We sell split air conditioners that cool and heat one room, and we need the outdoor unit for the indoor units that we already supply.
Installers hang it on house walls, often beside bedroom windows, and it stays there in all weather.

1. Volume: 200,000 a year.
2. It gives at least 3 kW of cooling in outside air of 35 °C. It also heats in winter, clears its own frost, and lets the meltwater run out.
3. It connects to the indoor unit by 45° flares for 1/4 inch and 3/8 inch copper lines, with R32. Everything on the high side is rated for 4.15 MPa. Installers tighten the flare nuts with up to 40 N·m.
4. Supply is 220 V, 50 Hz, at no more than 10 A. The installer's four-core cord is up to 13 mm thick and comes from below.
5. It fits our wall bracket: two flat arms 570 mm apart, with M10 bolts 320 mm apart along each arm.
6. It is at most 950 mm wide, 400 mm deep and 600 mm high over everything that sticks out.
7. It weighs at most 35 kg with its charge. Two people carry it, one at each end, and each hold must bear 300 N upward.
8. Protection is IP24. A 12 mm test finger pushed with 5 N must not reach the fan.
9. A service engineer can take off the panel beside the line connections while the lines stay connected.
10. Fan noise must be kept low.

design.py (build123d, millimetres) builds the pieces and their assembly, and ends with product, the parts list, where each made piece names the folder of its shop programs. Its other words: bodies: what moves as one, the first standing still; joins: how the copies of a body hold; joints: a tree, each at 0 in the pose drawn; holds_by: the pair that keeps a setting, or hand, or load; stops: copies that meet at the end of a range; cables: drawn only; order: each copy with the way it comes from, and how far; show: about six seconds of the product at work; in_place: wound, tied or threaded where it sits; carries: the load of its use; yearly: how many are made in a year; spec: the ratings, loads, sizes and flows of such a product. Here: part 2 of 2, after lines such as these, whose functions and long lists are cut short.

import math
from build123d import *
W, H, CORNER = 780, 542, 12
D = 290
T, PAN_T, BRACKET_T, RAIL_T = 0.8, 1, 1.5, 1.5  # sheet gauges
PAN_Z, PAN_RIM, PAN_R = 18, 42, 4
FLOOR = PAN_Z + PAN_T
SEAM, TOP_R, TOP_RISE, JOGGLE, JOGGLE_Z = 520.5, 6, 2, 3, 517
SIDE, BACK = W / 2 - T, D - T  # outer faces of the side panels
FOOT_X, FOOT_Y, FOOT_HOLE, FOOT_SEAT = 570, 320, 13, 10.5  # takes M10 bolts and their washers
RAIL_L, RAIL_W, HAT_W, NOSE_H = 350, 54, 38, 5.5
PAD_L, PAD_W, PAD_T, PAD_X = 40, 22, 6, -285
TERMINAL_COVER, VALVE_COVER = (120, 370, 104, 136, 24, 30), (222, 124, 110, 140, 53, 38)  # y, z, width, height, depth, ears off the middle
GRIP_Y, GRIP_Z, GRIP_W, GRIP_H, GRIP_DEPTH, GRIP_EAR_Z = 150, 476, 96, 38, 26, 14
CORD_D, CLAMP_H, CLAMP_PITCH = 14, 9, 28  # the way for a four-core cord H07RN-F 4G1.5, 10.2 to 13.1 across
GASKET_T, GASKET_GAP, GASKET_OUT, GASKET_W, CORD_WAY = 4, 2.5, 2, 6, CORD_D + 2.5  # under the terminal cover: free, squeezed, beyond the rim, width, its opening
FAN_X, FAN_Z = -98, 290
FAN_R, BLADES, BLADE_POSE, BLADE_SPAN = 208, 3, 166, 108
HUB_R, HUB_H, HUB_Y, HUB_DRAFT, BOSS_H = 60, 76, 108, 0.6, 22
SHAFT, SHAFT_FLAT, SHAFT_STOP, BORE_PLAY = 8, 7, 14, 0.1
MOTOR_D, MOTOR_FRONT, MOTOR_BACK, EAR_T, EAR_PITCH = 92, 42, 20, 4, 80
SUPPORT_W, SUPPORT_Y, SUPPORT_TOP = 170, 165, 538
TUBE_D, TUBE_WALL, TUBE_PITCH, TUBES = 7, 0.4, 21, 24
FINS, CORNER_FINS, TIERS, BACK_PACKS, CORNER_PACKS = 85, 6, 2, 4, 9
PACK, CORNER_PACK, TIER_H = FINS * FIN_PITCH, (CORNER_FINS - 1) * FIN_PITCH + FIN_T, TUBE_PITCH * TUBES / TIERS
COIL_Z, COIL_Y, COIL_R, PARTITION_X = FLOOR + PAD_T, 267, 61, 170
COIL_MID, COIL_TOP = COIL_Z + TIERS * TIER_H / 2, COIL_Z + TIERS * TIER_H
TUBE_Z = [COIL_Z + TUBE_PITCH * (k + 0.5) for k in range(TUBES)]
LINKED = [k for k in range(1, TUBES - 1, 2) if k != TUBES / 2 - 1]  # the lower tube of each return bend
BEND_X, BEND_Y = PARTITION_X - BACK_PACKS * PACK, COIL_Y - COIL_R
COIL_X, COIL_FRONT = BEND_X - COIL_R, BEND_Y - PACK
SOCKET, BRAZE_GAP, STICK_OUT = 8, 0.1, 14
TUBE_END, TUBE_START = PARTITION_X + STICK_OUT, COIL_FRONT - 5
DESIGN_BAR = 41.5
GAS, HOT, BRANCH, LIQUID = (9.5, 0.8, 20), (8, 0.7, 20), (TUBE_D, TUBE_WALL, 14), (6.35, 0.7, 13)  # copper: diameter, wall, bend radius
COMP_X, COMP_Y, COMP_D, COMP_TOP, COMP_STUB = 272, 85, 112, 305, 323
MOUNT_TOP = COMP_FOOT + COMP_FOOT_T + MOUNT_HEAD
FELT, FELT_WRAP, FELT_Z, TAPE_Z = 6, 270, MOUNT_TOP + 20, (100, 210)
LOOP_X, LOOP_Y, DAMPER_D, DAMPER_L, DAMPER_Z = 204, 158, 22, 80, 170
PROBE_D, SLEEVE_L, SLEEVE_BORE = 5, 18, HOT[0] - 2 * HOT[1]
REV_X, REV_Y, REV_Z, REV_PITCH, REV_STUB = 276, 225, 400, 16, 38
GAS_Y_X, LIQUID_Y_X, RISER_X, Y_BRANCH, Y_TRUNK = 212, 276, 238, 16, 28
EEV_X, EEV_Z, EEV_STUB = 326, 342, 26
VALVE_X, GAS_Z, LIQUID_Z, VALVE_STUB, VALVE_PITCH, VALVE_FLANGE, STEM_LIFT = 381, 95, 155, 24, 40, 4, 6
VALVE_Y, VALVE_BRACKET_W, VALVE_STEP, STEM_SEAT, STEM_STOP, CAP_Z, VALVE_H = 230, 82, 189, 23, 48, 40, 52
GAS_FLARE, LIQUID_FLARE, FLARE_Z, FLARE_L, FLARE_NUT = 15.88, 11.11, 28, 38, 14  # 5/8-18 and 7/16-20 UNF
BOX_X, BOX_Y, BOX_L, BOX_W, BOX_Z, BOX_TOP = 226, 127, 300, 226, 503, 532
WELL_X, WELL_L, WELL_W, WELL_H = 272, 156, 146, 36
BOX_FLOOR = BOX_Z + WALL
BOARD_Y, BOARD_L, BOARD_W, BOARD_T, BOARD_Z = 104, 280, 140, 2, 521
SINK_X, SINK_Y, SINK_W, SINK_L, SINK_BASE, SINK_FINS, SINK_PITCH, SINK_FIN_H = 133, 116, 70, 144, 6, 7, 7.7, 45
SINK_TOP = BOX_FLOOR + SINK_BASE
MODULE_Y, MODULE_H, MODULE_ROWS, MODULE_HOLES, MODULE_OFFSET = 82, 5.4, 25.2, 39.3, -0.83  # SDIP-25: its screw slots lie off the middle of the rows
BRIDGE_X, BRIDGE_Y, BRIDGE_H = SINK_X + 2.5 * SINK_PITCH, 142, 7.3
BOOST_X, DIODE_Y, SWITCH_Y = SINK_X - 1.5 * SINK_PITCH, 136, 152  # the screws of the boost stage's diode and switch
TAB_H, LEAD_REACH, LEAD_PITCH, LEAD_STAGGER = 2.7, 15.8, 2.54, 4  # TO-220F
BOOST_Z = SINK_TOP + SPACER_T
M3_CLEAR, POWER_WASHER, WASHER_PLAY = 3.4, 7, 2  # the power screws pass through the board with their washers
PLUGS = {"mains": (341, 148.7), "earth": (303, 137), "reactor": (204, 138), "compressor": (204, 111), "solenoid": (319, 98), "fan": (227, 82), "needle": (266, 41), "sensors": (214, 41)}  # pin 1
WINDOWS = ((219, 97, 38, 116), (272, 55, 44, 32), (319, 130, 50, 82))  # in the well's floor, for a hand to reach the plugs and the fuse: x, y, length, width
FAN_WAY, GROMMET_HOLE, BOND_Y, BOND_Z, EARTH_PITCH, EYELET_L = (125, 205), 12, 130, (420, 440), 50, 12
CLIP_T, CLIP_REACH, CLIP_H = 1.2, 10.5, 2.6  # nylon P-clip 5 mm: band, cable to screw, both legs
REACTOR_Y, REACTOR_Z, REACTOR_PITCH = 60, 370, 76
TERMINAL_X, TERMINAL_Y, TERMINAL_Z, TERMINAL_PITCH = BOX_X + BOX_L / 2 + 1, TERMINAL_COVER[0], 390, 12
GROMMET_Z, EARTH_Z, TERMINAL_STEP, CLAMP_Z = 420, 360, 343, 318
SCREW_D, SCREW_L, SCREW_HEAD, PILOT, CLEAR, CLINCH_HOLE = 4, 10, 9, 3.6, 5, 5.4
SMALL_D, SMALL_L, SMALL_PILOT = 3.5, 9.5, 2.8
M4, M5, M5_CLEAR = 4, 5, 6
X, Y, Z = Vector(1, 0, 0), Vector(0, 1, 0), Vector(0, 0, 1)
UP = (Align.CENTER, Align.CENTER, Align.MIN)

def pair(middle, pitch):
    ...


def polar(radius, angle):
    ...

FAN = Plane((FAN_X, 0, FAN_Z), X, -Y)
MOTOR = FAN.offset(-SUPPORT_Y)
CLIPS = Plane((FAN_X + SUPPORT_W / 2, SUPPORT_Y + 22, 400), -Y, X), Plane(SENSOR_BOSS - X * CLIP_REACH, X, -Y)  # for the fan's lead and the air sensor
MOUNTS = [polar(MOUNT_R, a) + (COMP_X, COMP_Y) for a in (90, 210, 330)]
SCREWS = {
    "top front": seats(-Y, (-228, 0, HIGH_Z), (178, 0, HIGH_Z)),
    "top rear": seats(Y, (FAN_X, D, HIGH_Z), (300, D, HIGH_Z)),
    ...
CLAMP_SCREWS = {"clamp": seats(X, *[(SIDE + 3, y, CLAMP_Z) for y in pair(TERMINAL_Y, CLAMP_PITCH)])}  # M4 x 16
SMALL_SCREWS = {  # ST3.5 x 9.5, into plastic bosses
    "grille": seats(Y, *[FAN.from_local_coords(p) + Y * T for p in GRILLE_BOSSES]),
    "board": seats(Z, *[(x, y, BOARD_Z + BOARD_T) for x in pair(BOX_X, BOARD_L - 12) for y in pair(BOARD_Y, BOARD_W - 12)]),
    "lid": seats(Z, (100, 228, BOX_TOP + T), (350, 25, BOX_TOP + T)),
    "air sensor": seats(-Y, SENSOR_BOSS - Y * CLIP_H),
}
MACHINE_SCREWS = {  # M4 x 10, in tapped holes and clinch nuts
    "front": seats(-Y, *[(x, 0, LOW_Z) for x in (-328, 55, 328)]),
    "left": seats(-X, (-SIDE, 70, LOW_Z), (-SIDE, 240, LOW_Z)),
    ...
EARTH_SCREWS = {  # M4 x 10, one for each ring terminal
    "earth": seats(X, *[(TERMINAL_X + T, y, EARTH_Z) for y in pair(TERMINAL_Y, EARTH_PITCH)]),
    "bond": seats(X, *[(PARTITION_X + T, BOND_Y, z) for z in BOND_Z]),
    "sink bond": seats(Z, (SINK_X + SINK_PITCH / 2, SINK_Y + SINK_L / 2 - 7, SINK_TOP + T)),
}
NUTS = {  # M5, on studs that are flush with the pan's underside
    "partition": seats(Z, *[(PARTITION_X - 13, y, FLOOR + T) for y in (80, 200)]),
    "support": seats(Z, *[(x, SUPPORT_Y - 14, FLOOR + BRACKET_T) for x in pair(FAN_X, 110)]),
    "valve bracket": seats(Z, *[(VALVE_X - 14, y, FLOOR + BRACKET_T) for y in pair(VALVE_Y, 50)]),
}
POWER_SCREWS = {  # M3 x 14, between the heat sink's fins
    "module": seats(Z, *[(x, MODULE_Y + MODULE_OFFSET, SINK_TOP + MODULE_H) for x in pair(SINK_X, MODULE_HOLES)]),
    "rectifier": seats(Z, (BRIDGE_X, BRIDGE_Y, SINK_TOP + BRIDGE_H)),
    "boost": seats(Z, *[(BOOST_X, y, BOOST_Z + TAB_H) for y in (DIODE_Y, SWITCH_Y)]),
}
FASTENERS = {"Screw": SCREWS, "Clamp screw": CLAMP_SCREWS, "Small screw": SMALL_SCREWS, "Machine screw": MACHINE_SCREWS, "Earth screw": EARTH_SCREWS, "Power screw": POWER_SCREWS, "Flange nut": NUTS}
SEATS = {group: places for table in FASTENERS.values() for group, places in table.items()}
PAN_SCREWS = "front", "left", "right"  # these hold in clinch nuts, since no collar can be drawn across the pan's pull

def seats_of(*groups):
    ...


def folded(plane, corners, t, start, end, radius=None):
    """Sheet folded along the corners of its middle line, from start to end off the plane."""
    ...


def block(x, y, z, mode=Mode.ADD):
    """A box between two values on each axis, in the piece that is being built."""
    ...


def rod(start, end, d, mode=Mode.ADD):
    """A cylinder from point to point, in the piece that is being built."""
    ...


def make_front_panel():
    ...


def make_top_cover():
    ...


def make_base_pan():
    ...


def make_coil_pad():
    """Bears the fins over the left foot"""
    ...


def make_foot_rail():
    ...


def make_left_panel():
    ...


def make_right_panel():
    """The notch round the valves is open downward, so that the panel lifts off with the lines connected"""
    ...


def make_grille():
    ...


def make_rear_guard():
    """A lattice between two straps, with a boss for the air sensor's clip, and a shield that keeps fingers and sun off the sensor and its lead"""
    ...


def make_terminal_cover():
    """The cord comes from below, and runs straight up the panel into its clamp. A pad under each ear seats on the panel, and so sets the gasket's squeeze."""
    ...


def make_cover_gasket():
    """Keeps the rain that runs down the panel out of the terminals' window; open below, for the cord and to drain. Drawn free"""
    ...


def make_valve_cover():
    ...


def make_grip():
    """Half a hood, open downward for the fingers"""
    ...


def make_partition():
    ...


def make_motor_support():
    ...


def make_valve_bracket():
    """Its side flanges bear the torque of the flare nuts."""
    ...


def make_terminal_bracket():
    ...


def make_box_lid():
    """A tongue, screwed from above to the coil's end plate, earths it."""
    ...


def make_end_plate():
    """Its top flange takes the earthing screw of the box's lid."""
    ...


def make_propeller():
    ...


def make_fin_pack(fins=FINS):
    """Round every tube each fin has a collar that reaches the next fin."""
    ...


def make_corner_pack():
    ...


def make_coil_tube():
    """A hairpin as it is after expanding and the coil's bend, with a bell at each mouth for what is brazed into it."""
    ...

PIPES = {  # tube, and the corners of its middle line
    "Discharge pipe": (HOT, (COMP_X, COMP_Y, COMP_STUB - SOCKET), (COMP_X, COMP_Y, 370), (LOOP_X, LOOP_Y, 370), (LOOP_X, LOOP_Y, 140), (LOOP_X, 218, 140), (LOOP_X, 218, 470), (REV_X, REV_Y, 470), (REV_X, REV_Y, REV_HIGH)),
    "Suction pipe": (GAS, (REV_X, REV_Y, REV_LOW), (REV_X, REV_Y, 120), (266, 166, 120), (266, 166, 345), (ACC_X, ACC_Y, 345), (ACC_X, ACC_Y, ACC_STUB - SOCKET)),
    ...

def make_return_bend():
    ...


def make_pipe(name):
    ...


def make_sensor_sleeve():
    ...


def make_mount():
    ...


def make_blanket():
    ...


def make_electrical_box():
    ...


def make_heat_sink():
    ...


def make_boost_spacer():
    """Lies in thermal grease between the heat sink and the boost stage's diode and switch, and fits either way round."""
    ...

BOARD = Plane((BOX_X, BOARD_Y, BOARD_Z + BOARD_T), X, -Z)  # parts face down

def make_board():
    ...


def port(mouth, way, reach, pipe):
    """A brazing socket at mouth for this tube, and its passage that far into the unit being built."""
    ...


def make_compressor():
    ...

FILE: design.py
def make_reversing_valve():
    """Discharge on top; below: coil, suction, indoor unit."""
    with BuildPart() as valve:
        rod(X * -47, X * 47, 26)
        rod((0, 0, 0), Z * REV_STUB, HOT[0] + 3)
        for k in (-1, 0, 1):
            rod((k * REV_PITCH, 0, 0), (k * REV_PITCH, 0, -REV_STUB), GAS[0] + 3)
        block((-15, 15), (-42, -12), (-14, 14))  # pilot valve and solenoid
        rod(X * -42, X * 42, 22, Mode.SUBTRACT)
        port(Z * REV_STUB, Z, REV_STUB, HOT)
        for k in (-1, 0, 1):
            port((k * REV_PITCH, 0, -REV_STUB), -Z, REV_STUB, GAS)
    return valve.part

def make_reversing_slide():
    """Drawn for cooling: its cup joins the indoor unit to suction, and hot gas passes beside it to the coil."""
    with BuildPart() as slide:
        rod(X * (REV_PITCH - 42), X * 42, 21.9)
        block((-4, REV_PITCH + 4), (-4, 4), (-11, 0), Mode.SUBTRACT)
        block((-REV_PITCH - 4, 2 * REV_PITCH + 4), (-4, 4), (3, 11), Mode.SUBTRACT)
        for x in (-REV_PITCH, 2 * REV_PITCH):
            rod((x, 0, -11), (x, 0, 4), 7.8, Mode.SUBTRACT)
    return slide.part


def make_expansion_valve():
    with BuildPart() as valve:
        rod(Z * -10, Z * 52, 17)
        rod(Z * 18, Z * 44, 34)  # stepper coil
        for way in (-X, -Z):
            rod((0, 0, 0), way * EEV_STUB, LIQUID[0] + 2.5)
            rod(way * 6, way * (EEV_STUB - SOCKET), 12)  # strainer
        for way in (-X, -Z):
            port(way * EEV_STUB, way, EEV_STUB + 3, LIQUID)
    return valve.part


def y_joint(branch_end, branch_d, trunk, mouth):
    """Two branches along -x, one tube pitch apart, and a socket on top."""
    with BuildPart() as joint:
        rod(Z * -17, Z * mouth, 13)
        for z in pair(0, TUBE_PITCH):
            rod((0, 0, z), (-branch_end, 0, z), branch_d)
        port(Z * mouth, Z, mouth + 14, trunk)
        for z in pair(0, TUBE_PITCH):
            rod((0, 0, z), (-branch_end, 0, z), BRANCH[0] - 1.2, Mode.SUBTRACT)
            if branch_d > BRANCH[0]:
                rod((SOCKET - branch_end, 0, z), (-branch_end, 0, z), BRANCH[0] + 2 * BRAZE_GAP, Mode.SUBTRACT)
    return joint.part


def make_service_valve(pipe, flare, service_port=0):
    """Stem along z, 45 degree flare along x (SAE J513: 7/16-20 for 1/4 inch, 5/8-18 for 3/8 inch); the service port 1/2-20 is drawn solid, without core and cap"""
    with BuildPart() as valve:
        with BuildSketch():
            SlotCenterToCenter(VALVE_PITCH, 16, rotation=90)
            with GridLocations(0, VALVE_PITCH, 1, 2):
                Circle(CLEAR / 2, mode=Mode.SUBTRACT)
        extrude(amount=VALVE_FLANGE)
        rod((0, 0, 0), Z * 38, 21)
        rod(Z * 38, Z * VALVE_H, 18)
        rod((0, 0, 0), Z * -VALVE_STUB, pipe[0] + 3)
        rod(Z * FLARE_Z, (FLARE_L, 0, FLARE_Z), flare)
        chamfer(valve.edges().sort_by(Axis.X)[-1], (flare - pipe[0]) / 2)
        if service_port:
            rod(Z * FLARE_Z, (-28, 0, FLARE_Z), service_port)
        rod(Z * STEM_SEAT, Z * STEM_STOP, 12, Mode.SUBTRACT)  # the stem's thread
        rod(Z * STEM_STOP, Z * VALVE_H, 8, Mode.SUBTRACT)
        rod(Z * FLARE_Z, (FLARE_L, 0, FLARE_Z), pipe[0] - 2 * pipe[1], Mode.SUBTRACT)
        port(Z * -VALVE_STUB, -Z, VALVE_STUB + STEM_SEAT, pipe)
    return valve.part


def make_valve_stem():
    """Shut on the charge, as the unit is sold; the installer opens it with a 5 mm hexagon key."""
    with BuildPart() as stem:
        rod(Z * STEM_SEAT, Z * (STEM_STOP - STEM_LIFT), 12)
        with BuildSketch(Plane.XY.offset(STEM_STOP - STEM_LIFT)):
            RegularPolygon(2.5, 6, major_radius=False)
        extrude(amount=-6, mode=Mode.SUBTRACT)
    return stem.part


def nut(d, flats, height, flange=0, cap=0):
    with BuildPart() as body:
        with BuildSketch():
            RegularPolygon(flats / 2, 6, major_radius=False)
        extrude(amount=height + cap)
        if flange:
            Cylinder(flange / 2, 1.2, align=UP)
        Cylinder(d / 2, height, align=UP, mode=Mode.SUBTRACT)
    return body.part


def make_flare_nut(flare, flats, pipe):
    with BuildPart() as body:
        add(nut(flare, flats, FLARE_NUT, cap=5))
        Hole(pipe[0] / 2 + 0.1)
    return body.part


def ring(outer, inner, height):
    with BuildPart() as body:
        Cylinder(outer / 2, height, align=UP)
        Hole(inner / 2)
    return body.part


def screw(d, length, head, height, washer=None):
    """Pan head with a cross recess; washer is the diameter and the stack of captive washers."""
    across, stack = washer or (0, 0)
    with BuildPart() as body:
        rod(Z * stack, Z * (stack + height), head)
        fillet(body.edges().sort_by(Axis.Z)[-1], 0.65 * height)
        rod(Z * stack, Z * (stack - length), d)
        if washer:
            rod((0, 0, 0), Z * stack, across)
        with BuildSketch(Plane.XY.offset(stack + height)):
            with PolarLocations(0, 2, angular_range=180):
                Rectangle(d, d / 5)
        extrude(amount=-0.6 * height, mode=Mode.SUBTRACT)
    return body.part


def make_stud():
    with BuildPart() as stud:
        Cylinder(4.5, 1, align=UP)
        Cylinder(4, 40, align=UP)
    return stud.part


def make_clinch_stud():
    with BuildPart() as stud:
        Cylinder(M5 / 2, 10, align=UP)
        chamfer(stud.edges().sort_by(Axis.Z)[-1], 0.6)
    return stud.part


def make_clinch_nut():
    with BuildPart() as body:
        rod((0, 0, 0), Z * 2, 7.9)
        rod((0, 0, 0), Z * -0.9, CLINCH_HOLE)
        rod(Z * 2, Z * -0.9, M4, Mode.SUBTRACT)
    return body.part


def damper(pipe, count):
    """A self-adhesive butyl pad that is folded round a pipe, or round two, and so ties and damps them; its ends lie toward -y."""
    with BuildPart() as pad:
        with BuildSketch():
            RectangleRounded(DAMPER_D + (count - 1) * REV_PITCH, DAMPER_D, 8)
            with GridLocations(REV_PITCH, 0, count, 1):
                Circle(pipe[0] / 2, mode=Mode.SUBTRACT)
                Rectangle(0.7 * pipe[0], DAMPER_D, align=(Align.CENTER, Align.MAX), mode=Mode.SUBTRACT)
        extrude(amount=DAMPER_L)
    return pad.part


def make_p_clip():
    """Holds a 5 mm lead or probe along y."""
    loop, bend, upper = (PROBE_D + CLIP_T) / 2, 1 + CLIP_T / 2, CLIP_H - CLIP_T / 2
    middle, end = loop + CLIP_T / 2, CLIP_REACH + 5
    fall = math.degrees(math.asin((middle - upper - bend) / (loop + bend)))
    knee = polar(loop + bend, fall).X
    with BuildPart() as clip:
        with BuildLine(Plane.XZ) as path:
            Line((end, CLIP_T / 2), (0, CLIP_T / 2))
            CenterArc((0, middle), loop, -90, -270 - fall)
            CenterArc((knee, upper + bend), bend, 180 - fall, 90 + fall)
            Line((knee, upper), (end, upper))
        with BuildSketch(Plane((end, 0, CLIP_T / 2), Y, -X)):
            Rectangle(10, CLIP_T)
        sweep(path=path.line)
        rod((CLIP_REACH, 0, 0), (CLIP_REACH, 0, CLIP_H), 4.4, Mode.SUBTRACT)
        fillet(clip.edges().filter_by(Axis.Z).group_by(Axis.X)[-1], 4)
    return clip.part


def make_tape():
    """Sinks into the felt, and lies on the shell between the felt's ends."""
    felt, shell = COMP_D / 2 + FELT - 0.3, COMP_D / 2
    span = math.degrees(math.acos(shell / felt))
    with BuildPart() as tape:
        with BuildSketch():
            with BuildLine():
                over, under = CenterArc((0, 0), felt, 0, FELT_WRAP), CenterArc((0, 0), shell, -span, FELT_WRAP - 360 + 2 * span)
                Line(over @ 1, under @ 1)
                Line(under @ 0, over @ 0)
            inside = make_face()
            offset(amount=0.8)
            add(inside, mode=Mode.SUBTRACT)
        extrude(amount=10)
    return tape.part


def make_fan_motor():
    with BuildPart() as motor:
        rod(Z * -MOTOR_BACK, Z * MOTOR_FRONT, MOTOR_D)
        fillet(motor.edges().filter_by(GeomType.CIRCLE), 6)
        rod(Z * MOTOR_FRONT, Z * (MOTOR_FRONT + 6), 30)
        with BuildSketch():
            for angle in (45, 135):
                SlotCenterToCenter(EAR_PITCH * math.sqrt(2), 16, rotation=angle)
            with GridLocations(EAR_PITCH, EAR_PITCH, 2, 2):
                Circle(CLEAR / 2, mode=Mode.SUBTRACT)
        extrude(amount=EAR_T)
        rod(Z * -10, Z * (MOTOR_FRONT + 6), SHAFT + 0.06, Mode.SUBTRACT)
    return motor.part


HUB_FACE = SUPPORT_Y - HUB_Y + HUB_H  # along the shaft


def make_fan_shaft():
    with BuildPart() as shaft:
        rod(Z * -10, Z * (HUB_FACE - 1), SHAFT)
        block((SHAFT_FLAT - SHAFT / 2, SHAFT), pair(0, SHAFT), (HUB_FACE - BOSS_H, HUB_FACE), Mode.SUBTRACT)
        rod(Z * (HUB_FACE - BOSS_H - 2), Z * (HUB_FACE - BOSS_H), SHAFT_STOP)  # the collar that the hub is clamped against
        rod(Z * (HUB_FACE - 1), Z * (HUB_FACE + 9), 6)  # M6 left-hand, which the fan's drag tightens
    return shaft.part


def make_reactor():
    with BuildPart() as reactor:
        block(pair(0, 50), pair(0, REACTOR_PITCH + 14), (0, 2))
        block(pair(0, 30), pair(0, 62), (2, 50))
        block(pair(0, 60), pair(0, 40), (10, 42))
        with GridLocations(0, REACTOR_PITCH, 1, 2):
            Hole(CLEAR / 2)
    return reactor.part


def make_terminal_block():
    """Live, signal, neutral and earth between barriers."""
    with BuildPart() as strip:
        block(pair(0, 6.5 * TERMINAL_PITCH), pair(0, 26), (0, 3))
        block(pair(0, 4 * TERMINAL_PITCH + 2), pair(0, 26), (3, 20))
        with GridLocations(TERMINAL_PITCH, 0, 4, 1), Locations((0, 0, 10)):
            Box(TERMINAL_PITCH - 2, 26, 10, align=UP, mode=Mode.SUBTRACT)
        with GridLocations(TERMINAL_PITCH, 13, 4, 2), Locations((0, 0, 10)):
            Cylinder(3.5, 3, align=UP)
        with GridLocations(5.5 * TERMINAL_PITCH, 0, 2, 1):
            Hole(CLEAR / 2)
    return strip.part

def make_cord_clamp():
    """Its screws draw it down on the cord's sheath."""
    with BuildPart() as clamp:
        block(pair(0, CLAMP_PITCH + 12), pair(0, 12), (0, 3))
        block(pair(0, CORD_D + 4.5), pair(0, 12), (0, CLAMP_H + 3))
        block(pair(0, CORD_D), pair(0, 12), (0, CLAMP_H), Mode.SUBTRACT)
        with GridLocations(CLAMP_PITCH, 0, 2, 1):
            Hole(CLEAR / 2)
    return clamp.part


def make_ring_terminal():
    with BuildPart() as terminal:
        Cylinder(4, T, align=UP)
        block((0, EYELET_L), pair(0, 4), (0, T))
        block((EYELET_L - 5, EYELET_L), pair(0, 4), (0, 4))
        Hole(2.15)
    return terminal.part


def make_grommet():
    with BuildPart() as grommet:
        with Locations(Z, -Z * (BRACKET_T + 1)):
            Cylinder(8, 2)
        fillet(grommet.edges(), 0.8)
        rod((0, 0, 0), -Z * BRACKET_T, GROMMET_HOLE)
        Cylinder(4, 10, mode=Mode.SUBTRACT)
        fillet(grommet.faces().filter_by(GeomType.CYLINDER).sort_by(SortBy.RADIUS)[0].edges().filter_by(GeomType.CIRCLE), 0.4)
    return grommet.part

def make_power_module():
    with BuildPart() as module:
        block(pair(0, 44.4), pair(0, 22), (0, MODULE_H))
        for y in pair(0, MODULE_ROWS):  # the two rows of leads
            block(pair(0, 42), pair(y, 0.6), (3, BOARD_Z - SINK_TOP))
        block(pair(0, 42), pair(0, MODULE_ROWS), (3, 3.6))
        with Locations(*[(x, MODULE_OFFSET) for x in pair(0, MODULE_HOLES)]):
            Hole(1.7)
    return module.part


def make_rectifier():
    with BuildPart() as bridge:
        Box(28.6, 28.6, BRIDGE_H, align=UP)
        with Locations((2.4, -9), (9, 9), (-9, 9), (-9, -9)):
            Cylinder(0.8, BOARD_Z - SINK_TOP, align=UP)  # the leads, with their solder
        Hole(2.6)
    return bridge.part


def to220(*leads):
    """An insulated TO-220F about its screw, with its leads bent up to the board at these places."""
    with BuildPart() as device:
        block((-12.6, 3.3), pair(0, 10.2), (0, TAB_H))
        block((-12.6, -3.6), pair(0, 10.2), (0, 4.7))
        for x, y in leads:
            block((x, -12), pair(y, 0.8), (2.4, 3))
            rod((x, y, 2.4), (x, y, BOARD_Z - BOOST_Z), 2)  # with its solder
        Hole(1.6)
    return device.part


def make_thermistor():
    with BuildPart() as probe:
        Cylinder(PROBE_D / 2, SLEEVE_L, align=UP)
    return probe.part


def make_probe_clip():
    """A bridge of spring strip with a lip over each end of the probe; in the sleeve it presses the probe toward the pipe. Drawn 0.2 into it."""
    wall, probe = SLEEVE_BORE / 2 - 0.3, PROBE_D - SLEEVE_BORE / 2 - 0.1
    half = [(probe - 0.6, -0.1), (wall, -0.1), (wall, 2), (probe, 6)]
    return folded(Plane.XZ, half + [(x, SLEEVE_L - z) for x, z in reversed(half)], 0.2, -1.25, 1.25, 0.4)


SLEEVES = [Pos(COMP_X + HOT[0], COMP_Y, COMP_STUB + 6), Pos(RISER_X + (BRANCH[0] + HOT[0]) / 2, COIL_Y, 430)]
CLIP_EYES = [clip.origin + clip.z_dir * (PROBE_D / 2 + CLIP_T) for clip in CLIPS]
PROBES = [place * Pos(X=(PROBE_D - SLEEVE_BORE) / 2) for place in SLEEVES] + [Pos(CLIP_EYES[1] - Z * SLEEVE_L / 2)]


def on_side(x, y, z):
    """A place on a face that looks to the right."""
    return Plane((x, y, z), Y, X).location


def at_seats(table, fastener):
    return [seat * fastener for seat in seats_of(*table)]


EYELETS = [Plane(seat.origin - seat.z_dir * T, way, seat.z_dir).location for seat, way in zip(map(Plane, seats_of(*EARTH_SCREWS)), (Y, -Y, Y, Y, X))]
SINK_LUG = Plane(SEATS["sink sensor"][0].position - Z * T, X * 3 - Y, Z).location  # turned so that its lead clears the earth screw


if __name__ == "__main__":
    pack, corner, coil_tube, end_plate, return_bend, branch = make_fin_pack(), make_corner_pack(), make_coil_tube(), make_end_plate(), make_return_bend(), make_pipe("Branch pipe")
    rail, mount, grip, sleeve, stem = make_foot_rail(), make_mount(), make_grip(), make_sensor_sleeve(), make_valve_stem()
    tiers = [COIL_Z + TIER_H * (k + 0.5) for k in range(TIERS)]
    on_corner = Plane((CORNER_PACK ** 2 / 16 / COIL_R - COIL_R, CORNER_PACK / 2, 0), X, -Y).location  # a chord of the tubes' bend
    gas, liquid = on_side(VALVE_X, REV_Y, GAS_Z), on_side(VALVE_X, REV_Y, LIQUID_Z)
    on_flare = Plane((FLARE_L - FLARE_NUT, 0, FLARE_Z), Y, X).location
    outer_leads = [(-LEAD_REACH, y) for y in pair(0, 2 * LEAD_PITCH)]
    assembly = Compound(children=[
        Pos() * make_base_pan(),  # Base pan-1
        *[Pos(x, D / 2) * rail for x in pair(0, FOOT_X)],  # Foot rail
        Pos() * make_front_panel(),  # Front panel-1
        Pos() * make_left_panel(),  # Left panel-1
        Pos() * make_right_panel(),  # Right panel-1
        Pos() * make_top_cover(),  # Top cover-1
        FAN.location * make_grille(),  # Grille-1
        Pos() * make_rear_guard(),  # Rear guard-1
        on_side(SIDE + GASKET_GAP, *TERMINAL_COVER[:2]) * make_terminal_cover(),  # Terminal cover-1
        on_side(SIDE, *TERMINAL_COVER[:2]) * make_cover_gasket(),  # Cover gasket-1
        on_side(SIDE, *VALVE_COVER[:2]) * make_valve_cover(),  # Valve cover-1
        *[Plane((s * SIDE, GRIP_Y, GRIP_Z), Y * s, X * s).location * grip for s in (-1, 1)],  # Grip
        Pos() * make_partition(),  # Partition-1
        Pos() * make_motor_support(),  # Motor support-1
        Pos() * make_valve_bracket(),  # Valve bracket-1
        Pos() * make_terminal_bracket(),  # Terminal bracket-1
        MOTOR.location * make_fan_motor(),  # Fan motor-1
        MOTOR.location * Rot(Z=BLADE_POSE) * make_fan_shaft(),  # Fan shaft-1
        FAN.offset(-HUB_Y).location * Rot(Z=BLADE_POSE) * make_propeller(),  # Propeller-1
        MOTOR.offset(HUB_FACE).location * nut(6, 10, 6, 14),  # Fan nut-1
        *[Pos(Z=z + TUBE_PITCH / 2) * coil_tube for z in TUBE_Z[::2]],  # Coil tube
        *[Plane((COIL_X, BEND_Y, z), X, -Y).location * pack for z in tiers],  # Fin pack
        *[Plane((BEND_X + k * PACK, COIL_Y, z), Y, X).location * pack for k in range(BACK_PACKS) for z in tiers],  # Fin pack
        *[Pos(BEND_X, BEND_Y, z) * Rot(Z=-(k + 0.5) * 90 / CORNER_PACKS) * on_corner * corner for k in range(CORNER_PACKS) for z in tiers],  # Corner pack
        Pos(COIL_X, COIL_FRONT) * Rot(Z=-90) * end_plate,  # End plate-1
        Pos(PARTITION_X, COIL_Y) * end_plate,  # End plate-2
        *[Pos(TUBE_END, COIL_Y, TUBE_Z[k] + TUBE_PITCH / 2) * return_bend for k in LINKED],  # Return bend
        Pos(PAD_X, COIL_Y, FLOOR) * make_coil_pad(),  # Coil pad-1
        *[Pos(0, COIL_Y, COIL_MID) * Rot(X=a) * branch for a in (180, 0)],  # Branch pipe
        Pos(GAS_Y_X, COIL_Y, COIL_MID) * y_joint(GAS_Y_X - TUBE_END + SOCKET, BRANCH[0], GAS, Y_TRUNK - 2),  # Gas Y joint-1
        Pos(LIQUID_Y_X, COIL_Y, COIL_MID) * y_joint(Y_BRANCH, BRANCH[0] + 2, LIQUID, Y_TRUNK),  # Liquid Y joint-1
        Pos() * make_pipe("Discharge pipe"),  # Discharge pipe-1
        Pos() * make_pipe("Suction pipe"),  # Suction pipe-1
        Pos() * make_pipe("Coil pipe"),  # Coil pipe-1
        Pos() * make_pipe("Gas pipe"),  # Gas pipe-1
        Pos() * make_pipe("Feed pipe"),  # Feed pipe-1
        Pos() * make_pipe("Liquid pipe"),  # Liquid pipe-1
        Pos(LOOP_X, LOOP_Y, DAMPER_Z) * damper(HOT, 1),  # Pipe damper-1
        Pos(REV_X + REV_PITCH / 2, REV_Y, DAMPER_Z) * damper(GAS, 2),  # Pipe tie-1
        Pos() * make_compressor(),  # Compressor-1
        *[Pos(place + Z * FLOOR) * mount for place in MOUNTS],  # Mount
        *[Pos(place + Z * FLOOR) * make_stud() for place in MOUNTS],  # Stud
        *[Pos(place + Z * MOUNT_TOP) * ring(24, 8.4, 2) for place in MOUNTS],  # Washer
        *[Pos(place + Z * (MOUNT_TOP + 2)) * nut(8, 13, 8) for place in MOUNTS],  # Lock nut
        Pos(COMP_X, COMP_Y, FELT_Z) * Rot(Z=90) * make_blanket(),  # Blanket-1
        *[Pos(COMP_X, COMP_Y, z) * Rot(Z=90) * make_tape() for z in TAPE_Z],  # Tape
        Pos(REV_X, REV_Y, REV_Z) * make_reversing_valve(),  # Reversing valve-1
        Pos(REV_X, REV_Y, REV_Z) * make_reversing_slide(),  # Reversing slide-1
        Pos(EEV_X, COIL_Y, EEV_Z) * make_expansion_valve(),  # Expansion valve-1
        gas * make_service_valve(GAS, GAS_FLARE, 12.7),  # Gas valve-1
        gas * stem,  # Gas stem-1
        gas * on_flare * make_flare_nut(GAS_FLARE, 22, GAS),  # Gas flare nut-1
        liquid * make_service_valve(LIQUID, LIQUID_FLARE),  # Liquid valve-1
        liquid * stem,  # Liquid stem-1
        liquid * on_flare * make_flare_nut(LIQUID_FLARE, 17, LIQUID),  # Liquid flare nut-1
        *[valve * Pos(Z=CAP_Z) * nut(18, 22, VALVE_H - CAP_Z, cap=2) for valve in (gas, liquid)],  # Valve cap
        Pos() * make_electrical_box(),  # Electrical box-1
        Pos() * make_box_lid(),  # Box lid-1
        Pos() * make_heat_sink(),  # Heat sink-1
        Pos(BOOST_X, (DIODE_Y + SWITCH_Y) / 2, SINK_TOP) * make_boost_spacer(),  # Boost spacer-1
        BOARD.location * make_board(),  # Board-1
        Pos(SINK_X, MODULE_Y, SINK_TOP) * make_power_module(),  # Power module-1
        Pos(BRIDGE_X, BRIDGE_Y, SINK_TOP) * make_rectifier(),  # Rectifier-1
        Pos(BOOST_X, DIODE_Y, BOOST_Z) * to220(*outer_leads),  # Boost diode-1
        Pos(BOOST_X, SWITCH_Y, BOOST_Z) * to220(*outer_leads, (-LEAD_REACH - LEAD_STAGGER, 0)),  # Boost switch-1
        on_side(PARTITION_X, REACTOR_Y, REACTOR_Z) * make_reactor(),  # Reactor-1
        on_side(TERMINAL_X, TERMINAL_Y, TERMINAL_Z) * make_terminal_block(),  # Terminal block-1
        on_side(SIDE, TERMINAL_Y, CLAMP_Z) * make_cord_clamp(),  # Cord clamp-1
        on_side(TERMINAL_X, TERMINAL_Y, GROMMET_Z) * make_grommet(),  # Grommet-1
        *[eyelet * make_ring_terminal() for eyelet in EYELETS],  # Ring terminal
        SINK_LUG * make_ring_terminal(),  # Sink thermistor-1
        *[place * sleeve for place in SLEEVES],  # Sensor sleeve
        *[place * make_probe_clip() for place in SLEEVES],  # Probe clip
        *[place * make_thermistor() for place in PROBES],  # Thermistor
        *[clip.location * make_p_clip() for clip in CLIPS],  # P-clip
        *[Pos(seat.position.X, seat.position.Y, PAN_Z) * make_clinch_stud() for seat in seats_of(*NUTS)],  # Clinch stud
        *[seat * Pos(Z=-T - PAN_T) * Rot(X=180) * make_clinch_nut() for seat in seats_of(*PAN_SCREWS)],  # Clinch nut
        *at_seats(NUTS, nut(M5, 8, 5, 11.8)),  # Flange nut
        *at_seats(SCREWS, screw(SCREW_D, SCREW_L, SCREW_HEAD, 2.6)),  # Screw
        *at_seats(CLAMP_SCREWS, screw(SCREW_D, 16, SCREW_HEAD, 2.6)),  # Clamp screw
        *at_seats(SMALL_SCREWS, screw(SMALL_D, SMALL_L, 7, 2.6)),  # Small screw
        *at_seats(MACHINE_SCREWS, screw(M4, SCREW_L, SCREW_HEAD, 2.6)),  # Machine screw
        *at_seats(EARTH_SCREWS, screw(M4, SCREW_L, 7, 2.6, (8, 0.8))),  # Earth screw
        *at_seats(POWER_SCREWS, screw(3, 14, 5.6, 2.4, (POWER_WASHER, 1.3))),  # Power screw
    ])


def copies(name, count, first=1):
    return [f"{name}-{k}" for k in range(first, first + count)]


def drive(*groups, travel=15):
    """A step for each group of screws or nuts, and for each way that they go on."""
    steps = []
    for group in groups:
        name, table = next(item for item in FASTENERS.items() if group in item[1])
        first, ways = 1 + sum(len(table[g]) for g in list(table)[:list(table).index(group)]), {}
        for copy, seat in zip(copies(name, len(table[group]), first), table[group]):
            ways.setdefault(tuple(round(v) for v in Plane(seat).z_dir), []).append(copy)
        steps += [put(names, way, travel) for way, names in ways.items()]
    return steps


def put(names, way, travel):
    return {"put": names if isinstance(names, list) else [names], "from": list(way), "travel": travel}


def made(material, finish, *names, **more):
    return {name: {"folder": name.lower().replace(" ", "_"), "material": material, "finish": finish, **more} for name in names}


def bought(name, sold_as, material, finish, grams, *threads, **more):
    cut = [dict(zip(("male", "d", "pitch", "from", "to"), thread)) for thread in threads]
    return {name: {"bought": sold_as, "material": material, "finish": finish, "grams": grams, "threads": cut, **more}}


def harness(colours, d, *route, pitches=(0, 0)):
    """Leads side by side along a route; at its ends they fan out along y to the pitches of their terminals."""
    cables, colours = [], colours.split()
    for k, colour in enumerate(colours):
        spread = [pitches[0], *[d] * (len(route) - 2), pitches[1]]
        points = [Vector(point) + Y * (k - (len(colours) - 1) / 2) * pitch for point, pitch in zip(route, spread)]
        ways = [(after - before).normalized() for before, after in zip([points[0], *points], [*points[1:], points[-1]])]
        cables.append({"d": d, "finish": f"{colour} plastic", "through": [["cabinet", point, way] for point, way in zip(points, ways)]})
    return cables


def drop(plug, offset, window):
    """From the middle of a plug down through a window of the well."""
    pin, (x, y, length, width) = Vector(*PLUGS[plug], BOARD_Z) + offset, WINDOWS[window]
    way = Vector(pin.X + (x - pin.X) / 3, pin.Y + (y - pin.Y) / 2, BOX_Z - WELL_H)
    return pin, pin - Z * 20, way + Z * 8, way - Z * 8

def cross(plug, offset, lane):
    """From a plug along the tray's floor, between the well and the board's tall parts, and down through the slot over the fan bay."""
    pin, slot, level = Vector(*PLUGS[plug], BOARD_Z) + offset, Vector(*FAN_WAY, BOX_Z) + Y * lane, BOX_FLOOR + 3
    x = LANE_X + lane
    return pin, pin - Z * 14, (212, pin.Y, level - 4), (x + 12, pin.Y + 4, level + 1), (x, pin.Y + 20, level), (x, 190, level), slot + (24, 0, 7), slot + Z * 2, slot - Z * 12


PIN = 7.92  # every second pin of a 3.96 mm plug
LANE_X = 187  # between the two leads that cross the tray
POLE = Vector(TERMINAL_X + 13, TERMINAL_Y, TERMINAL_Z + 6.5)  # the middle of the block's upper screws; the installer's cord takes the lower
TAILS = [(probe.position + Z * 30, probe.position + Z * SLEEVE_L) for probe in PROBES]
BARRELS = [[(eyelet * Pos(EYELET_L + reach, 0, 2)).position for reach in (0, 8)] for eyelet in EYELETS]

CABLES = [  # the installer's cord feeds the block, and its earth core goes to the fourth pole
    *harness("black red white", 2.6, *drop("mains", Y * PIN, 2), (345, TERMINAL_Y + 6, 432), (TERMINAL_X - 12, TERMINAL_Y, GROMMET_Z), (TERMINAL_X - 5, TERMINAL_Y, GROMMET_Z), (TERMINAL_X + 4, TERMINAL_Y, GROMMET_Z),
             POLE - Y * TERMINAL_PITCH / 2 + Z * 14, POLE - Y * TERMINAL_PITCH / 2, pitches=(PIN, TERMINAL_PITCH)),
    *harness("green", 2.8, POLE + Y * 1.5 * TERMINAL_PITCH, POLE + (2, 24, 12), POLE + (2, 32, 0), POLE + (0, 22, -24), *BARRELS[1][::-1]),
    *harness("green", 2.8, *BARRELS[0], (TERMINAL_X + 6, TERMINAL_Y + 8, EARTH_Z - 8), (TERMINAL_X + 7, 160, EARTH_Z - 9), (TERMINAL_X - 1, 176, EARTH_Z), (345, 176, 425), (240, 168, 432), *BARRELS[2][::-1]),
    *harness("green", 2.8, *drop("earth", X * 0, 2), (240, 158, 446), *BARRELS[3][::-1]),
    *harness("green", 2.8, (*PLUGS["earth"], BOARD_Z) + X * PIN / 2, (307, 137, 490), (292, 145, 481), (266, 165, 488), (263, 170, 507), (254, 182, BOX_FLOOR + 7), (200, 183, BOX_FLOOR + 8), *BARRELS[4][::-1]),
    *harness("yellow blue red", 2.8, *drop("compressor", Y * PIN, 0), (250, 75, 420), (COMP_X + 6, COMP_Y - 25, 350), (COMP_X + 6, COMP_Y - 25, COMP_TOP + 22), pitches=(PIN, PIN)),
    *harness("grey grey", 2.8, *drop("reactor", Y * PIN / 2, 0), (196, REACTOR_Y + 23, 420), (196, REACTOR_Y + 23, REACTOR_Z + 20), pitches=(PIN, PIN)),
    *harness("yellow yellow", 2, *drop("solenoid", Y * PIN / 2, 2), (315, REV_Y - 35, 420), (REV_X + 28, REV_Y - 27, REV_Z), (REV_X + 15, REV_Y - 27, REV_Z), pitches=(PIN, PIN)),
    *harness("black", 5, *cross("fan", -Y * 2 * PIN, 3), (40, 195, 462), CLIP_EYES[0] + Z * 25, CLIP_EYES[0], CLIP_EYES[0] - Z * 25, (-18, 204, 320), (FAN_X + 40, 206, FAN_Z), (FAN_X + 30, SUPPORT_Y + MOTOR_BACK, FAN_Z)),
    *harness("black", 4.5, *drop("needle", X * 6.25, 1), (330, 150, 410), (340, 220, 380), (EEV_X, COIL_Y - 17, EEV_Z + 31)),
    *harness("black", 3.5, *drop("sensors", X * 1.25, 0), (285, 70, 400), *TAILS[0]),
    *harness("black", 3.5, *drop("sensors", X * 6.25, 0), (240, 200, 452), (244, 250, 460), *TAILS[1]),
    *harness("black", 3.5, *cross("sensors", X * 11.25, -3), (132, 204, 480), (128, 232, 484), (108, 248, 512), (100, 254, 535), (90, 278, 536), (80, 284, 520), *TAILS[2]),
    *harness("black", 2.2, Vector(*PLUGS["sensors"], BOARD_Z) + X * 16.25, (230, 43, 509), (220, 50, 508), (199, 53, BOX_FLOOR + 6), (LANE_X, 66, BOX_FLOOR + 7), (LANE_X, 166, BOX_FLOOR + 7),
             (180, 175, BOX_FLOOR + 8), (137, 174.5, BOX_FLOOR + 8), (SINK_LUG * Pos(EYELET_L, 0, 2)).position),  # lies on the two leads that cross the tray
]

PAINT, IVORY = "#d9d4cb paint", "#dcd6cc plastic"
MOTOR_UNIT = "brushless fan motor 310 V DC (280 to 380 V) 40 W, 900 rpm, with driver, shaft 8 mm with M6 left-hand end"
REVERSING_UNIT = "four-way reversing valve 3.5 kW, 4.5 MPa, with 220 V 5 W solenoid"
GAS_UNIT, LIQUID_UNIT = "three-way service valve, 3/8 inch flare", "two-way service valve, 1/4 inch flare"
SERRATED = "zinc-nickel plated, with teeth under the head that cut through paint"  # so each panel is earthed by its screws
STEM_THREAD, CAP_THREAD = (False, 12, 1, Z * STEM_SEAT, Z * STEM_STOP), (True, 18, 1, Z * CAP_Z, Z * VALVE_H)
STEM = True, 12, 1, Z * STEM_SEAT, Z * (STEM_STOP - STEM_LIFT)
STEMS_OPEN = {"gas stem": 360 * STEM_LIFT, "liquid stem": 360 * STEM_LIFT}
FLARE = (FLARE_L - 18, 0, FLARE_Z), (FLARE_L - 3, 0, FLARE_Z)
FLARE_MOUTH = Vector(VALVE_X + FLARE_Z, REV_Y + FLARE_L - 3)
GAS_PITCH, LIQUID_PITCH, ORIGIN = 25.4 / 18, 25.4 / 20, (0, 0, 0)
COIL_TUBES, PACKS = copies("Coil tube", TUBES // 2), copies("Fin pack", TIERS * (BACK_PACKS + 1)) + copies("Corner pack", TIERS * CORNER_PACKS)
RETURN_BENDS, CLINCH_STUDS, CLINCH_NUTS = copies("Return bend", len(LINKED)), copies("Clinch stud", len(seats_of(*NUTS))), copies("Clinch nut", len(seats_of(*PAN_SCREWS)))
POWER_PARTS = ["Power module-1", "Rectifier-1", "Boost diode-1", "Boost switch-1"]
BRAZED = [  # by torch, under nitrogen
    *[(bend, tube) for bend, k in zip(RETURN_BENDS, LINKED) for tube in COIL_TUBES[k // 2:k // 2 + 2]],
    ("Gas Y joint-1", "Coil tube-6"), ("Gas Y joint-1", "Coil tube-7"), ("Branch pipe-1", "Coil tube-1"), ("Branch pipe-2", "Coil tube-12"),
    ("Sensor sleeve-1", "Discharge pipe-1"), ("Sensor sleeve-2", "Branch pipe-2"),
    *[(f"{pipe}-1", f"{end}-1") for pipe, *ends in (
        ("Discharge pipe", "Compressor", "Reversing valve"), ("Suction pipe", "Compressor", "Reversing valve"),
        ("Coil pipe", "Gas Y joint", "Reversing valve"), ("Gas pipe", "Gas valve", "Reversing valve"),
        ("Feed pipe", "Liquid Y joint", "Expansion valve"), ("Liquid pipe", "Liquid valve", "Expansion valve")) for end in ends],
    *[(pipe, "Liquid Y joint-1") for pipe in copies("Branch pipe", 2)],
]
EXPANDED = [(pack, tube) for k, pack in enumerate(PACKS) for j, tube in enumerate(COIL_TUBES) if j * TIERS // len(COIL_TUBES) == k % TIERS]
EXPANDED += [(plate, tube) for plate in copies("End plate", 2) for tube in COIL_TUBES]

product = {
    "name": "Outdoor unit of a split air conditioner", "yearly": 200000,
    "pieces": {
        **made("steel DC01", PAINT, "Front panel", "Top cover", "Base pan", "Left panel", "Right panel"),  # electrogalvanised under the powder
        **made("galvanised steel DX51D", "zinc steel", "Foot rail", "Partition", "Motor support", "Valve bracket", "Terminal bracket", "Box lid", "End plate"),
        **made("PP", IVORY, "Grille"),  # a UV-stabilised grade
        **made("ASA", IVORY, "Rear guard", "Terminal cover", "Valve cover", "Grip"),
        **made("PP-GF30", "black plastic", "Propeller"),
        **made("PC-ABS V0", "black plastic", "Electrical box"),
        **made("copper", "copper", "Coil tube", set=True),
        **made("copper", "copper", "Return bend", "Sensor sleeve", *PIPES),
        **made("aluminium 1050-H14", "aluminium", "Fin pack", "Corner pack"),
        **made("aluminium 6063-T6", "aluminium", "Heat sink", "Boost spacer"),
        **made("rubber EPDM", "black rubber", "Mount", "Coil pad"),
        **made("foam", "black rubber", "Cover gasket"),  # closed-cell EPDM, self-adhesive
        **made("felt", "grey felt", "Blanket"),
        **made("FR4", "green", "Board"),
        **bought("Compressor", "rotary compressor R32 with accumulator, 10 cm3 a turn, three-phase DC inverter motor 1100 W, with overload protector", "steel", "black paint", 8500),
        **bought("Fan motor", MOTOR_UNIT, "steel", "light grey plastic", 1300),
        **bought("Fan shaft", MOTOR_UNIT, "stainless steel 420", "steel", 60, (True, 6, 1, Z * (HUB_FACE - 1), Z * (HUB_FACE + 9))),
        **bought("Fan nut", "serrated flange nut M6, left-hand, zinc plated", "steel", "zinc steel", 3, (False, 6, 1, ORIGIN, Z * 6)),
        **bought("Reversing valve", REVERSING_UNIT, "brass", "brass", 330),
        **bought("Reversing slide", REVERSING_UNIT, "brass", "brass", 30),
        **bought("Expansion valve", "electronic expansion valve 1.65 mm, 4.5 MPa, with 12 V stepper coil and a 100-mesh strainer in each stub", "brass", "brass", 150),
        **bought("Gas Y joint", "copper Y joint, 9.5 mm to 2 x 7 mm", "copper", "copper", 25),
        **bought("Liquid Y joint", "copper distributor, 6.35 mm to 2 x 7 mm", "copper", "copper", 25),
        **bought("Gas valve", GAS_UNIT, "brass", "brass", 170, STEM_THREAD, CAP_THREAD, (True, GAS_FLARE, GAS_PITCH, *FLARE)),
        **bought("Gas stem", GAS_UNIT, "brass", "brass", 16, STEM),
        **bought("Liquid valve", LIQUID_UNIT, "brass", "brass", 130, STEM_THREAD, CAP_THREAD, (True, LIQUID_FLARE, LIQUID_PITCH, *FLARE)),
        **bought("Liquid stem", LIQUID_UNIT, "brass", "brass", 16, STEM),
        **bought("Gas flare nut", "flare nut 3/8 inch, 5/8-18 UNF", "brass", "brass", 40, (False, GAS_FLARE, GAS_PITCH, ORIGIN, Z * FLARE_NUT)),
        **bought("Liquid flare nut", "flare nut 1/4 inch, 7/16-20 UNF", "brass", "brass", 25, (False, LIQUID_FLARE, LIQUID_PITCH, ORIGIN, Z * FLARE_NUT)),
        **bought("Valve cap", "stem cap M18 x 1", "brass", "brass", 22, (False, 18, 1, ORIGIN, Z * (VALVE_H - CAP_Z))),
        **bought("Pipe damper", "self-adhesive butyl damping pad 80 mm, for 130 C", "rubber", "black rubber", 45),
        **bought("Pipe tie", "self-adhesive butyl damping pad 80 mm, for 130 C", "rubber", "black rubber", 75),
        **bought("Tape", "self-adhesive glass cloth tape 10 mm, for 130 C", "fabric", "black fabric", 3),
        **bought("Stud", "weld stud M8 x 40, steel 4.8", "steel", "steel", 16, (True, 8, 1.25, Z * 1, Z * 40)),
        **bought("Washer", "large washer ISO7093 M8, 24 x 2, zinc steel", "steel", "zinc steel", 6),
        **bought("Lock nut", "nylon-insert nut M8, zinc plated", "steel", "zinc steel", 5, (False, 8, 1.25, ORIGIN, Z * 8)),
        **bought("Power module", "intelligent power module STGIPS14K60, 600 V 14 A", "epoxy", "black plastic", 13),
        **bought("Rectifier", "bridge rectifier GBPC2506W, 600 V 25 A", "epoxy", "black plastic", 14),
        **bought("Boost diode", "fast diode STTH15AC06FP, 600 V 15 A, TO-220F", "epoxy", "black plastic", 2),
        **bought("Boost switch", "IGBT STGF20H60DF, 600 V 20 A, TO-220F", "epoxy", "black plastic", 2),
        **bought("Reactor", "boost reactor 2 mH 12 A, for 22 kHz", "steel", "dark grey paint", 700),
        **bought("Terminal block", "four-pole screw terminal block 450 V 20 A", "PBT-GF30 V0", "white plastic", 45),
        **bought("Cord clamp", "nylon cord clamp for 10 to 14 mm", "PA6", "white plastic", 3),
        **bought("Grommet", "rubber grommet 8 mm, for a 12 mm hole in 1.5 mm sheet", "rubber EPDM", "black rubber", 1),
        **bought("Ring terminal", "bare crimp ring terminal M4, 1.5 mm2", "copper", "tin", 1),
        **bought("Thermistor", "NTC probe 10 kOhm, 5 mm, with reinforced insulation for 3750 V and a sheathed two-core lead", "epoxy", "black plastic", 1),
        **bought("Sink thermistor", "NTC 10 kOhm in an M4 ring lug, with insulation for 1500 V and a two-core lead", "copper", "tin", 1),
        **bought("Probe clip", "spring clip for a 5 mm probe", "stainless spring steel 301", "steel", 0.07, flexible=True),
        **bought("P-clip", "nylon P-clip 5 mm, 10 wide, M4, black", "PA6", "black plastic", 0.6, flexible=True),
        "Clinch stud": {"bought": "STUD M5x10"},
        "Clinch nut": {"bought": "CLINCH M4"},
        **bought("Flange nut", "serrated flange nut M5, class 8, zinc plated, DIN 6923", "steel", "zinc steel", 2, (False, M5, 0.8, ORIGIN, Z * 5)),
        **bought("Screw", f"thread-forming screw M4 x 10, {SERRATED}", "steel", "zinc steel", 2, (True, SCREW_D, -0.7, ORIGIN, Z * -SCREW_L)),
        **bought("Clamp screw", f"thread-forming screw M4 x 16, {SERRATED}", "steel", "zinc steel", 2.5, (True, SCREW_D, -0.7, ORIGIN, Z * -16)),
        **bought("Small screw", "tapping screw 3.5 x 9.5 for plastics, zinc plated", "steel", "zinc steel", 1.3, (True, SMALL_D, -1.3, ORIGIN, Z * -SMALL_L)),
        **bought("Machine screw", f"machine screw M4 x 10, {SERRATED}", "steel", "zinc steel", 2, (True, M4, 0.7, ORIGIN, Z * -SCREW_L)),
        **bought("Earth screw", "earth screw M4 x 10 with captive toothed lock washer, zinc-nickel plated", "steel", "zinc steel", 2, (True, M4, 0.7, ORIGIN, Z * -9.2)),
        **bought("Power screw", "pan head screw M3 x 14 with captive spring and plain washers, zinc plated", "steel", "zinc steel", 1.4, (True, 3, 0.5, ORIGIN, Z * -12.7)),
    },
    "bodies": {"cabinet": ["Base pan-1"], "fan": ["Fan shaft-1", "Propeller-1", "Fan nut-1"], "slide": ["Reversing slide-1"], "gas stem": ["Gas stem-1"], "liquid stem": ["Liquid stem-1"]},
    "joins": [
        *[[name, "Base pan-1", "weld"] for name in copies("Foot rail", 2) + copies("Stud", 3)],  # spot and stud welds
        *[[name, "Base pan-1", "press"] for name in CLINCH_STUDS + CLINCH_NUTS],
        *[[a, b, "crimp"] for a, b in EXPANDED],
        *[[a, b, "solder"] for a, b in BRAZED],
        *[[name, "Board-1", "solder"] for name in POWER_PARTS],
        *[[tape, under, "glue"] for tape in copies("Tape", 2) for under in ("Blanket-1", "Compressor-1")],
        *[[f"Probe clip-{k}", f"Sensor sleeve-{k}", "clamp"] for k in (1, 2)],
        ["Thermistor-3", "P-clip-2", "clamp"], ["Coil pad-1", "Base pan-1", "glue"], ["Cover gasket-1", "Right panel-1", "glue"],
        ["Pipe damper-1", "Discharge pipe-1", "glue"], ["Pipe tie-1", "Suction pipe-1", "glue"], ["Pipe tie-1", "Gas pipe-1", "glue"],
    ],
    "joints": [
        {"name": "fan", "type": "hinge", "on": "cabinet", "moves": "fan", "at": MOTOR.origin, "axis": Y},
        {"name": "reverse", "type": "slide", "on": "cabinet", "moves": "slide", "at": (REV_X, REV_Y, REV_Z), "axis": -X, "range": [0, REV_PITCH], "holds_by": "load"},
        *[{"name": name, "type": "screw", "on": "cabinet", "moves": name, "at": (VALVE_X, REV_Y, z), "axis": X, "pitch": 1, "range": [0, turns]} for (name, turns), z in zip(STEMS_OPEN.items(), (GAS_Z, LIQUID_Z))],
    ],
    "stops": [
        *[{"joint": "reverse", "at": end, "between": ["Reversing slide-1", "Reversing valve-1"]} for end in (0, REV_PITCH)],
        *[{"joint": f"{side.lower()} stem", "at": end, "between": [f"{side} stem-1", f"{side} valve-1"]} for side in ("Gas", "Liquid") for end in (0, 360 * STEM_LIFT)],
    ],
    "cables": CABLES,
    "order": [
        {"put": ["Base pan-1"]}, put(copies("Foot rail", 2), -Z, 20), put(copies("Stud", 3), Z, 30), put(CLINCH_STUDS, -Z, 15),
        *[put(name, -Plane(seat).z_dir, 8) for name, seat in zip(CLINCH_NUTS, seats_of(*PAN_SCREWS))], put("Coil pad-1", Z, 30),
        {"group": "coil", "steps": [
            {"put": PACKS[::TIERS]}, put(PACKS[1::TIERS], Z, 1), put("End plate-1", -Y, 1), put("End plate-2", X, 1),
            {"put": COIL_TUBES, "in_place": "threaded"},  # the hairpins are laced while they are straight, expanded, and bent to the L with their fins on
            put(RETURN_BENDS + ["Gas Y joint-1"] + copies("Branch pipe", 2), X, 12), put("Liquid Y joint-1", X, 12), put("Sensor sleeve-2", X, 10)]},
        put("@coil", Z, 30),
        {"group": "compressor", "steps": [{"put": ["Compressor-1"]}, put(copies("Mount", 3), -Z, 12)]},
        put("@compressor", Z, 45), put(copies("Washer", 3), Z, 15), put(copies("Lock nut", 3), Z, 15),
        put("Valve bracket-1", Z, 30), *drive("valve bracket"),
        {"group": "liquid line", "steps": [{"put": ["Expansion valve-1"]}, put("Feed pipe-1", -X, 12), put("Liquid pipe-1", -Z, 12)]},
        put("@liquid line", Z, 12),
        {"group": "gas lines", "steps": [{"put": ["Reversing valve-1", "Reversing slide-1"]}, put("Discharge pipe-1", Z, 12), put(["Suction pipe-1", "Coil pipe-1", "Gas pipe-1"], -Z, 12), put("Sensor sleeve-1", X, 10)]},
        {"put": ["@gas lines"], "path": [Z * 15, Y * -15, Z * 450]},
        put(["Gas valve-1", "Gas stem-1"], X, 30), put(["Liquid valve-1", "Liquid stem-1"], X, 30), *drive("valves"),
        put(copies("Valve cap", 2), X, 15), put(["Gas flare nut-1", "Liquid flare nut-1"], Y, 18),
        *[step for k in (1, 2) for step in ({"group": f"probe {k}", "steps": [{"put": [f"Thermistor-{k}"]}, put(f"Probe clip-{k}", X, 5)]}, put(f"@probe {k}", Z, 20))],
        put(["Pipe damper-1", "Pipe tie-1"], Y, 20), {"put": ["Blanket-1"], "in_place": "wound"}, {"put": copies("Tape", 2), "in_place": "wound"},
        {"group": "partition", "steps": [{"put": ["Partition-1"]}, put(["Reactor-1", *copies("Ring terminal", 2, 3)], X, 10), *drive("reactor", "bond")]},
        put("@partition", Z, 30), *drive("partition", "partition coil"),
        {"group": "fan drive", "steps": [{"put": ["Motor support-1"]}, put(["Fan motor-1", "Fan shaft-1"], -Y, 25), put("P-clip-1", X, 10), *drive("motor", "fan lead")]},
        put("@fan drive", Z, 30), *drive("support"), put("Propeller-1", -Y, 80), put("Fan nut-1", -Y, 12),
        {"group": "terminals", "steps": [{"put": ["Terminal bracket-1"]}, put(["Terminal block-1", "Grommet-1", *copies("Ring terminal", 2)], X, 10), *drive("terminals", "earth")]},
        {"group": "inverter", "steps": [{"put": ["Board-1"]}, put(POWER_PARTS, -Z, 10)]},
        {"group": "box", "steps": [
            {"put": ["Electrical box-1"]}, put("Heat sink-1", Z, 75), *drive("sink"), put("@terminals", -Z, 10), *drive("terminal bracket"),
            put(["Ring terminal-5", "Sink thermistor-1"], Z, 10), *drive("sink bond", "sink sensor"), put("Boost spacer-1", Z, 10), put("@inverter", Z, 60), *drive("board", *POWER_SCREWS)]},
        put("@box", Z, 60), *drive("box"), put("Box lid-1", Z, 15), *drive("lid", "lid bond"),
        put("Left panel-1", -X, 45), *drive("left", "left coil"), put("Right panel-1", X, 60), *drive("right", "terminal tab", "valve tab"),
        put("Grip-1", -X, 10), put(["Grip-2", "Cord clamp-1", "Cover gasket-1"], X, 10), *drive("left grip", "right grip", "clamp"),
        {"group": "front", "steps": [{"put": ["Front panel-1"]}, put("Grille-1", -Y, 10), *drive("grille")]},
        put("@front", -Y, 70), *drive("front", "returns"),
        {"group": "guard", "steps": [{"put": ["Rear guard-1"]}, put("P-clip-2", -Y, 10), put("Thermistor-3", Z, 20), *drive("air sensor")]},
        put("@guard", Y, 15), *drive("guard left", "guard right"),
        put("Top cover-1", Z, 25), *drive("top front", "top rear", "top ends"),
        put(["Terminal cover-1", "Valve cover-1"], X, 50), *drive("terminal cover", "valve cover"),
    ],
    "show": [{"move": STEMS_OPEN, "seconds": 0.8}, {"move": {"fan": 1800}, "seconds": 4.4, "steady": True}, {"move": {"reverse": REV_PITCH}, "seconds": 0.8}],
    "carries": [{"on": copies("Grip", 2), "newtons": 300, "way": Z}],
    "spec": {
        "size": [None, RAIL_L, H + TOP_RISE], "grams": 31000, "volts": 220, "watts": 1600, "ip": 24, "use": "outdoor", "rpm": 900,
        "flows": [{"of": "refrigerant R32", "bar": DESIGN_BAR, "in": FLARE_MOUTH + Z * GAS_Z, "out": FLARE_MOUTH + Z * LIQUID_Z, "open": STEMS_OPEN, "shut": dict.fromkeys(STEMS_OPEN, 0), "bore": 1.65}],
        "loads": [{"in": name, "bar": DESIGN_BAR} for name in ("Coil tube-1", "Return bend-1", "Discharge pipe-1", "Gas pipe-1", "Liquid pipe-1")],
    },
}
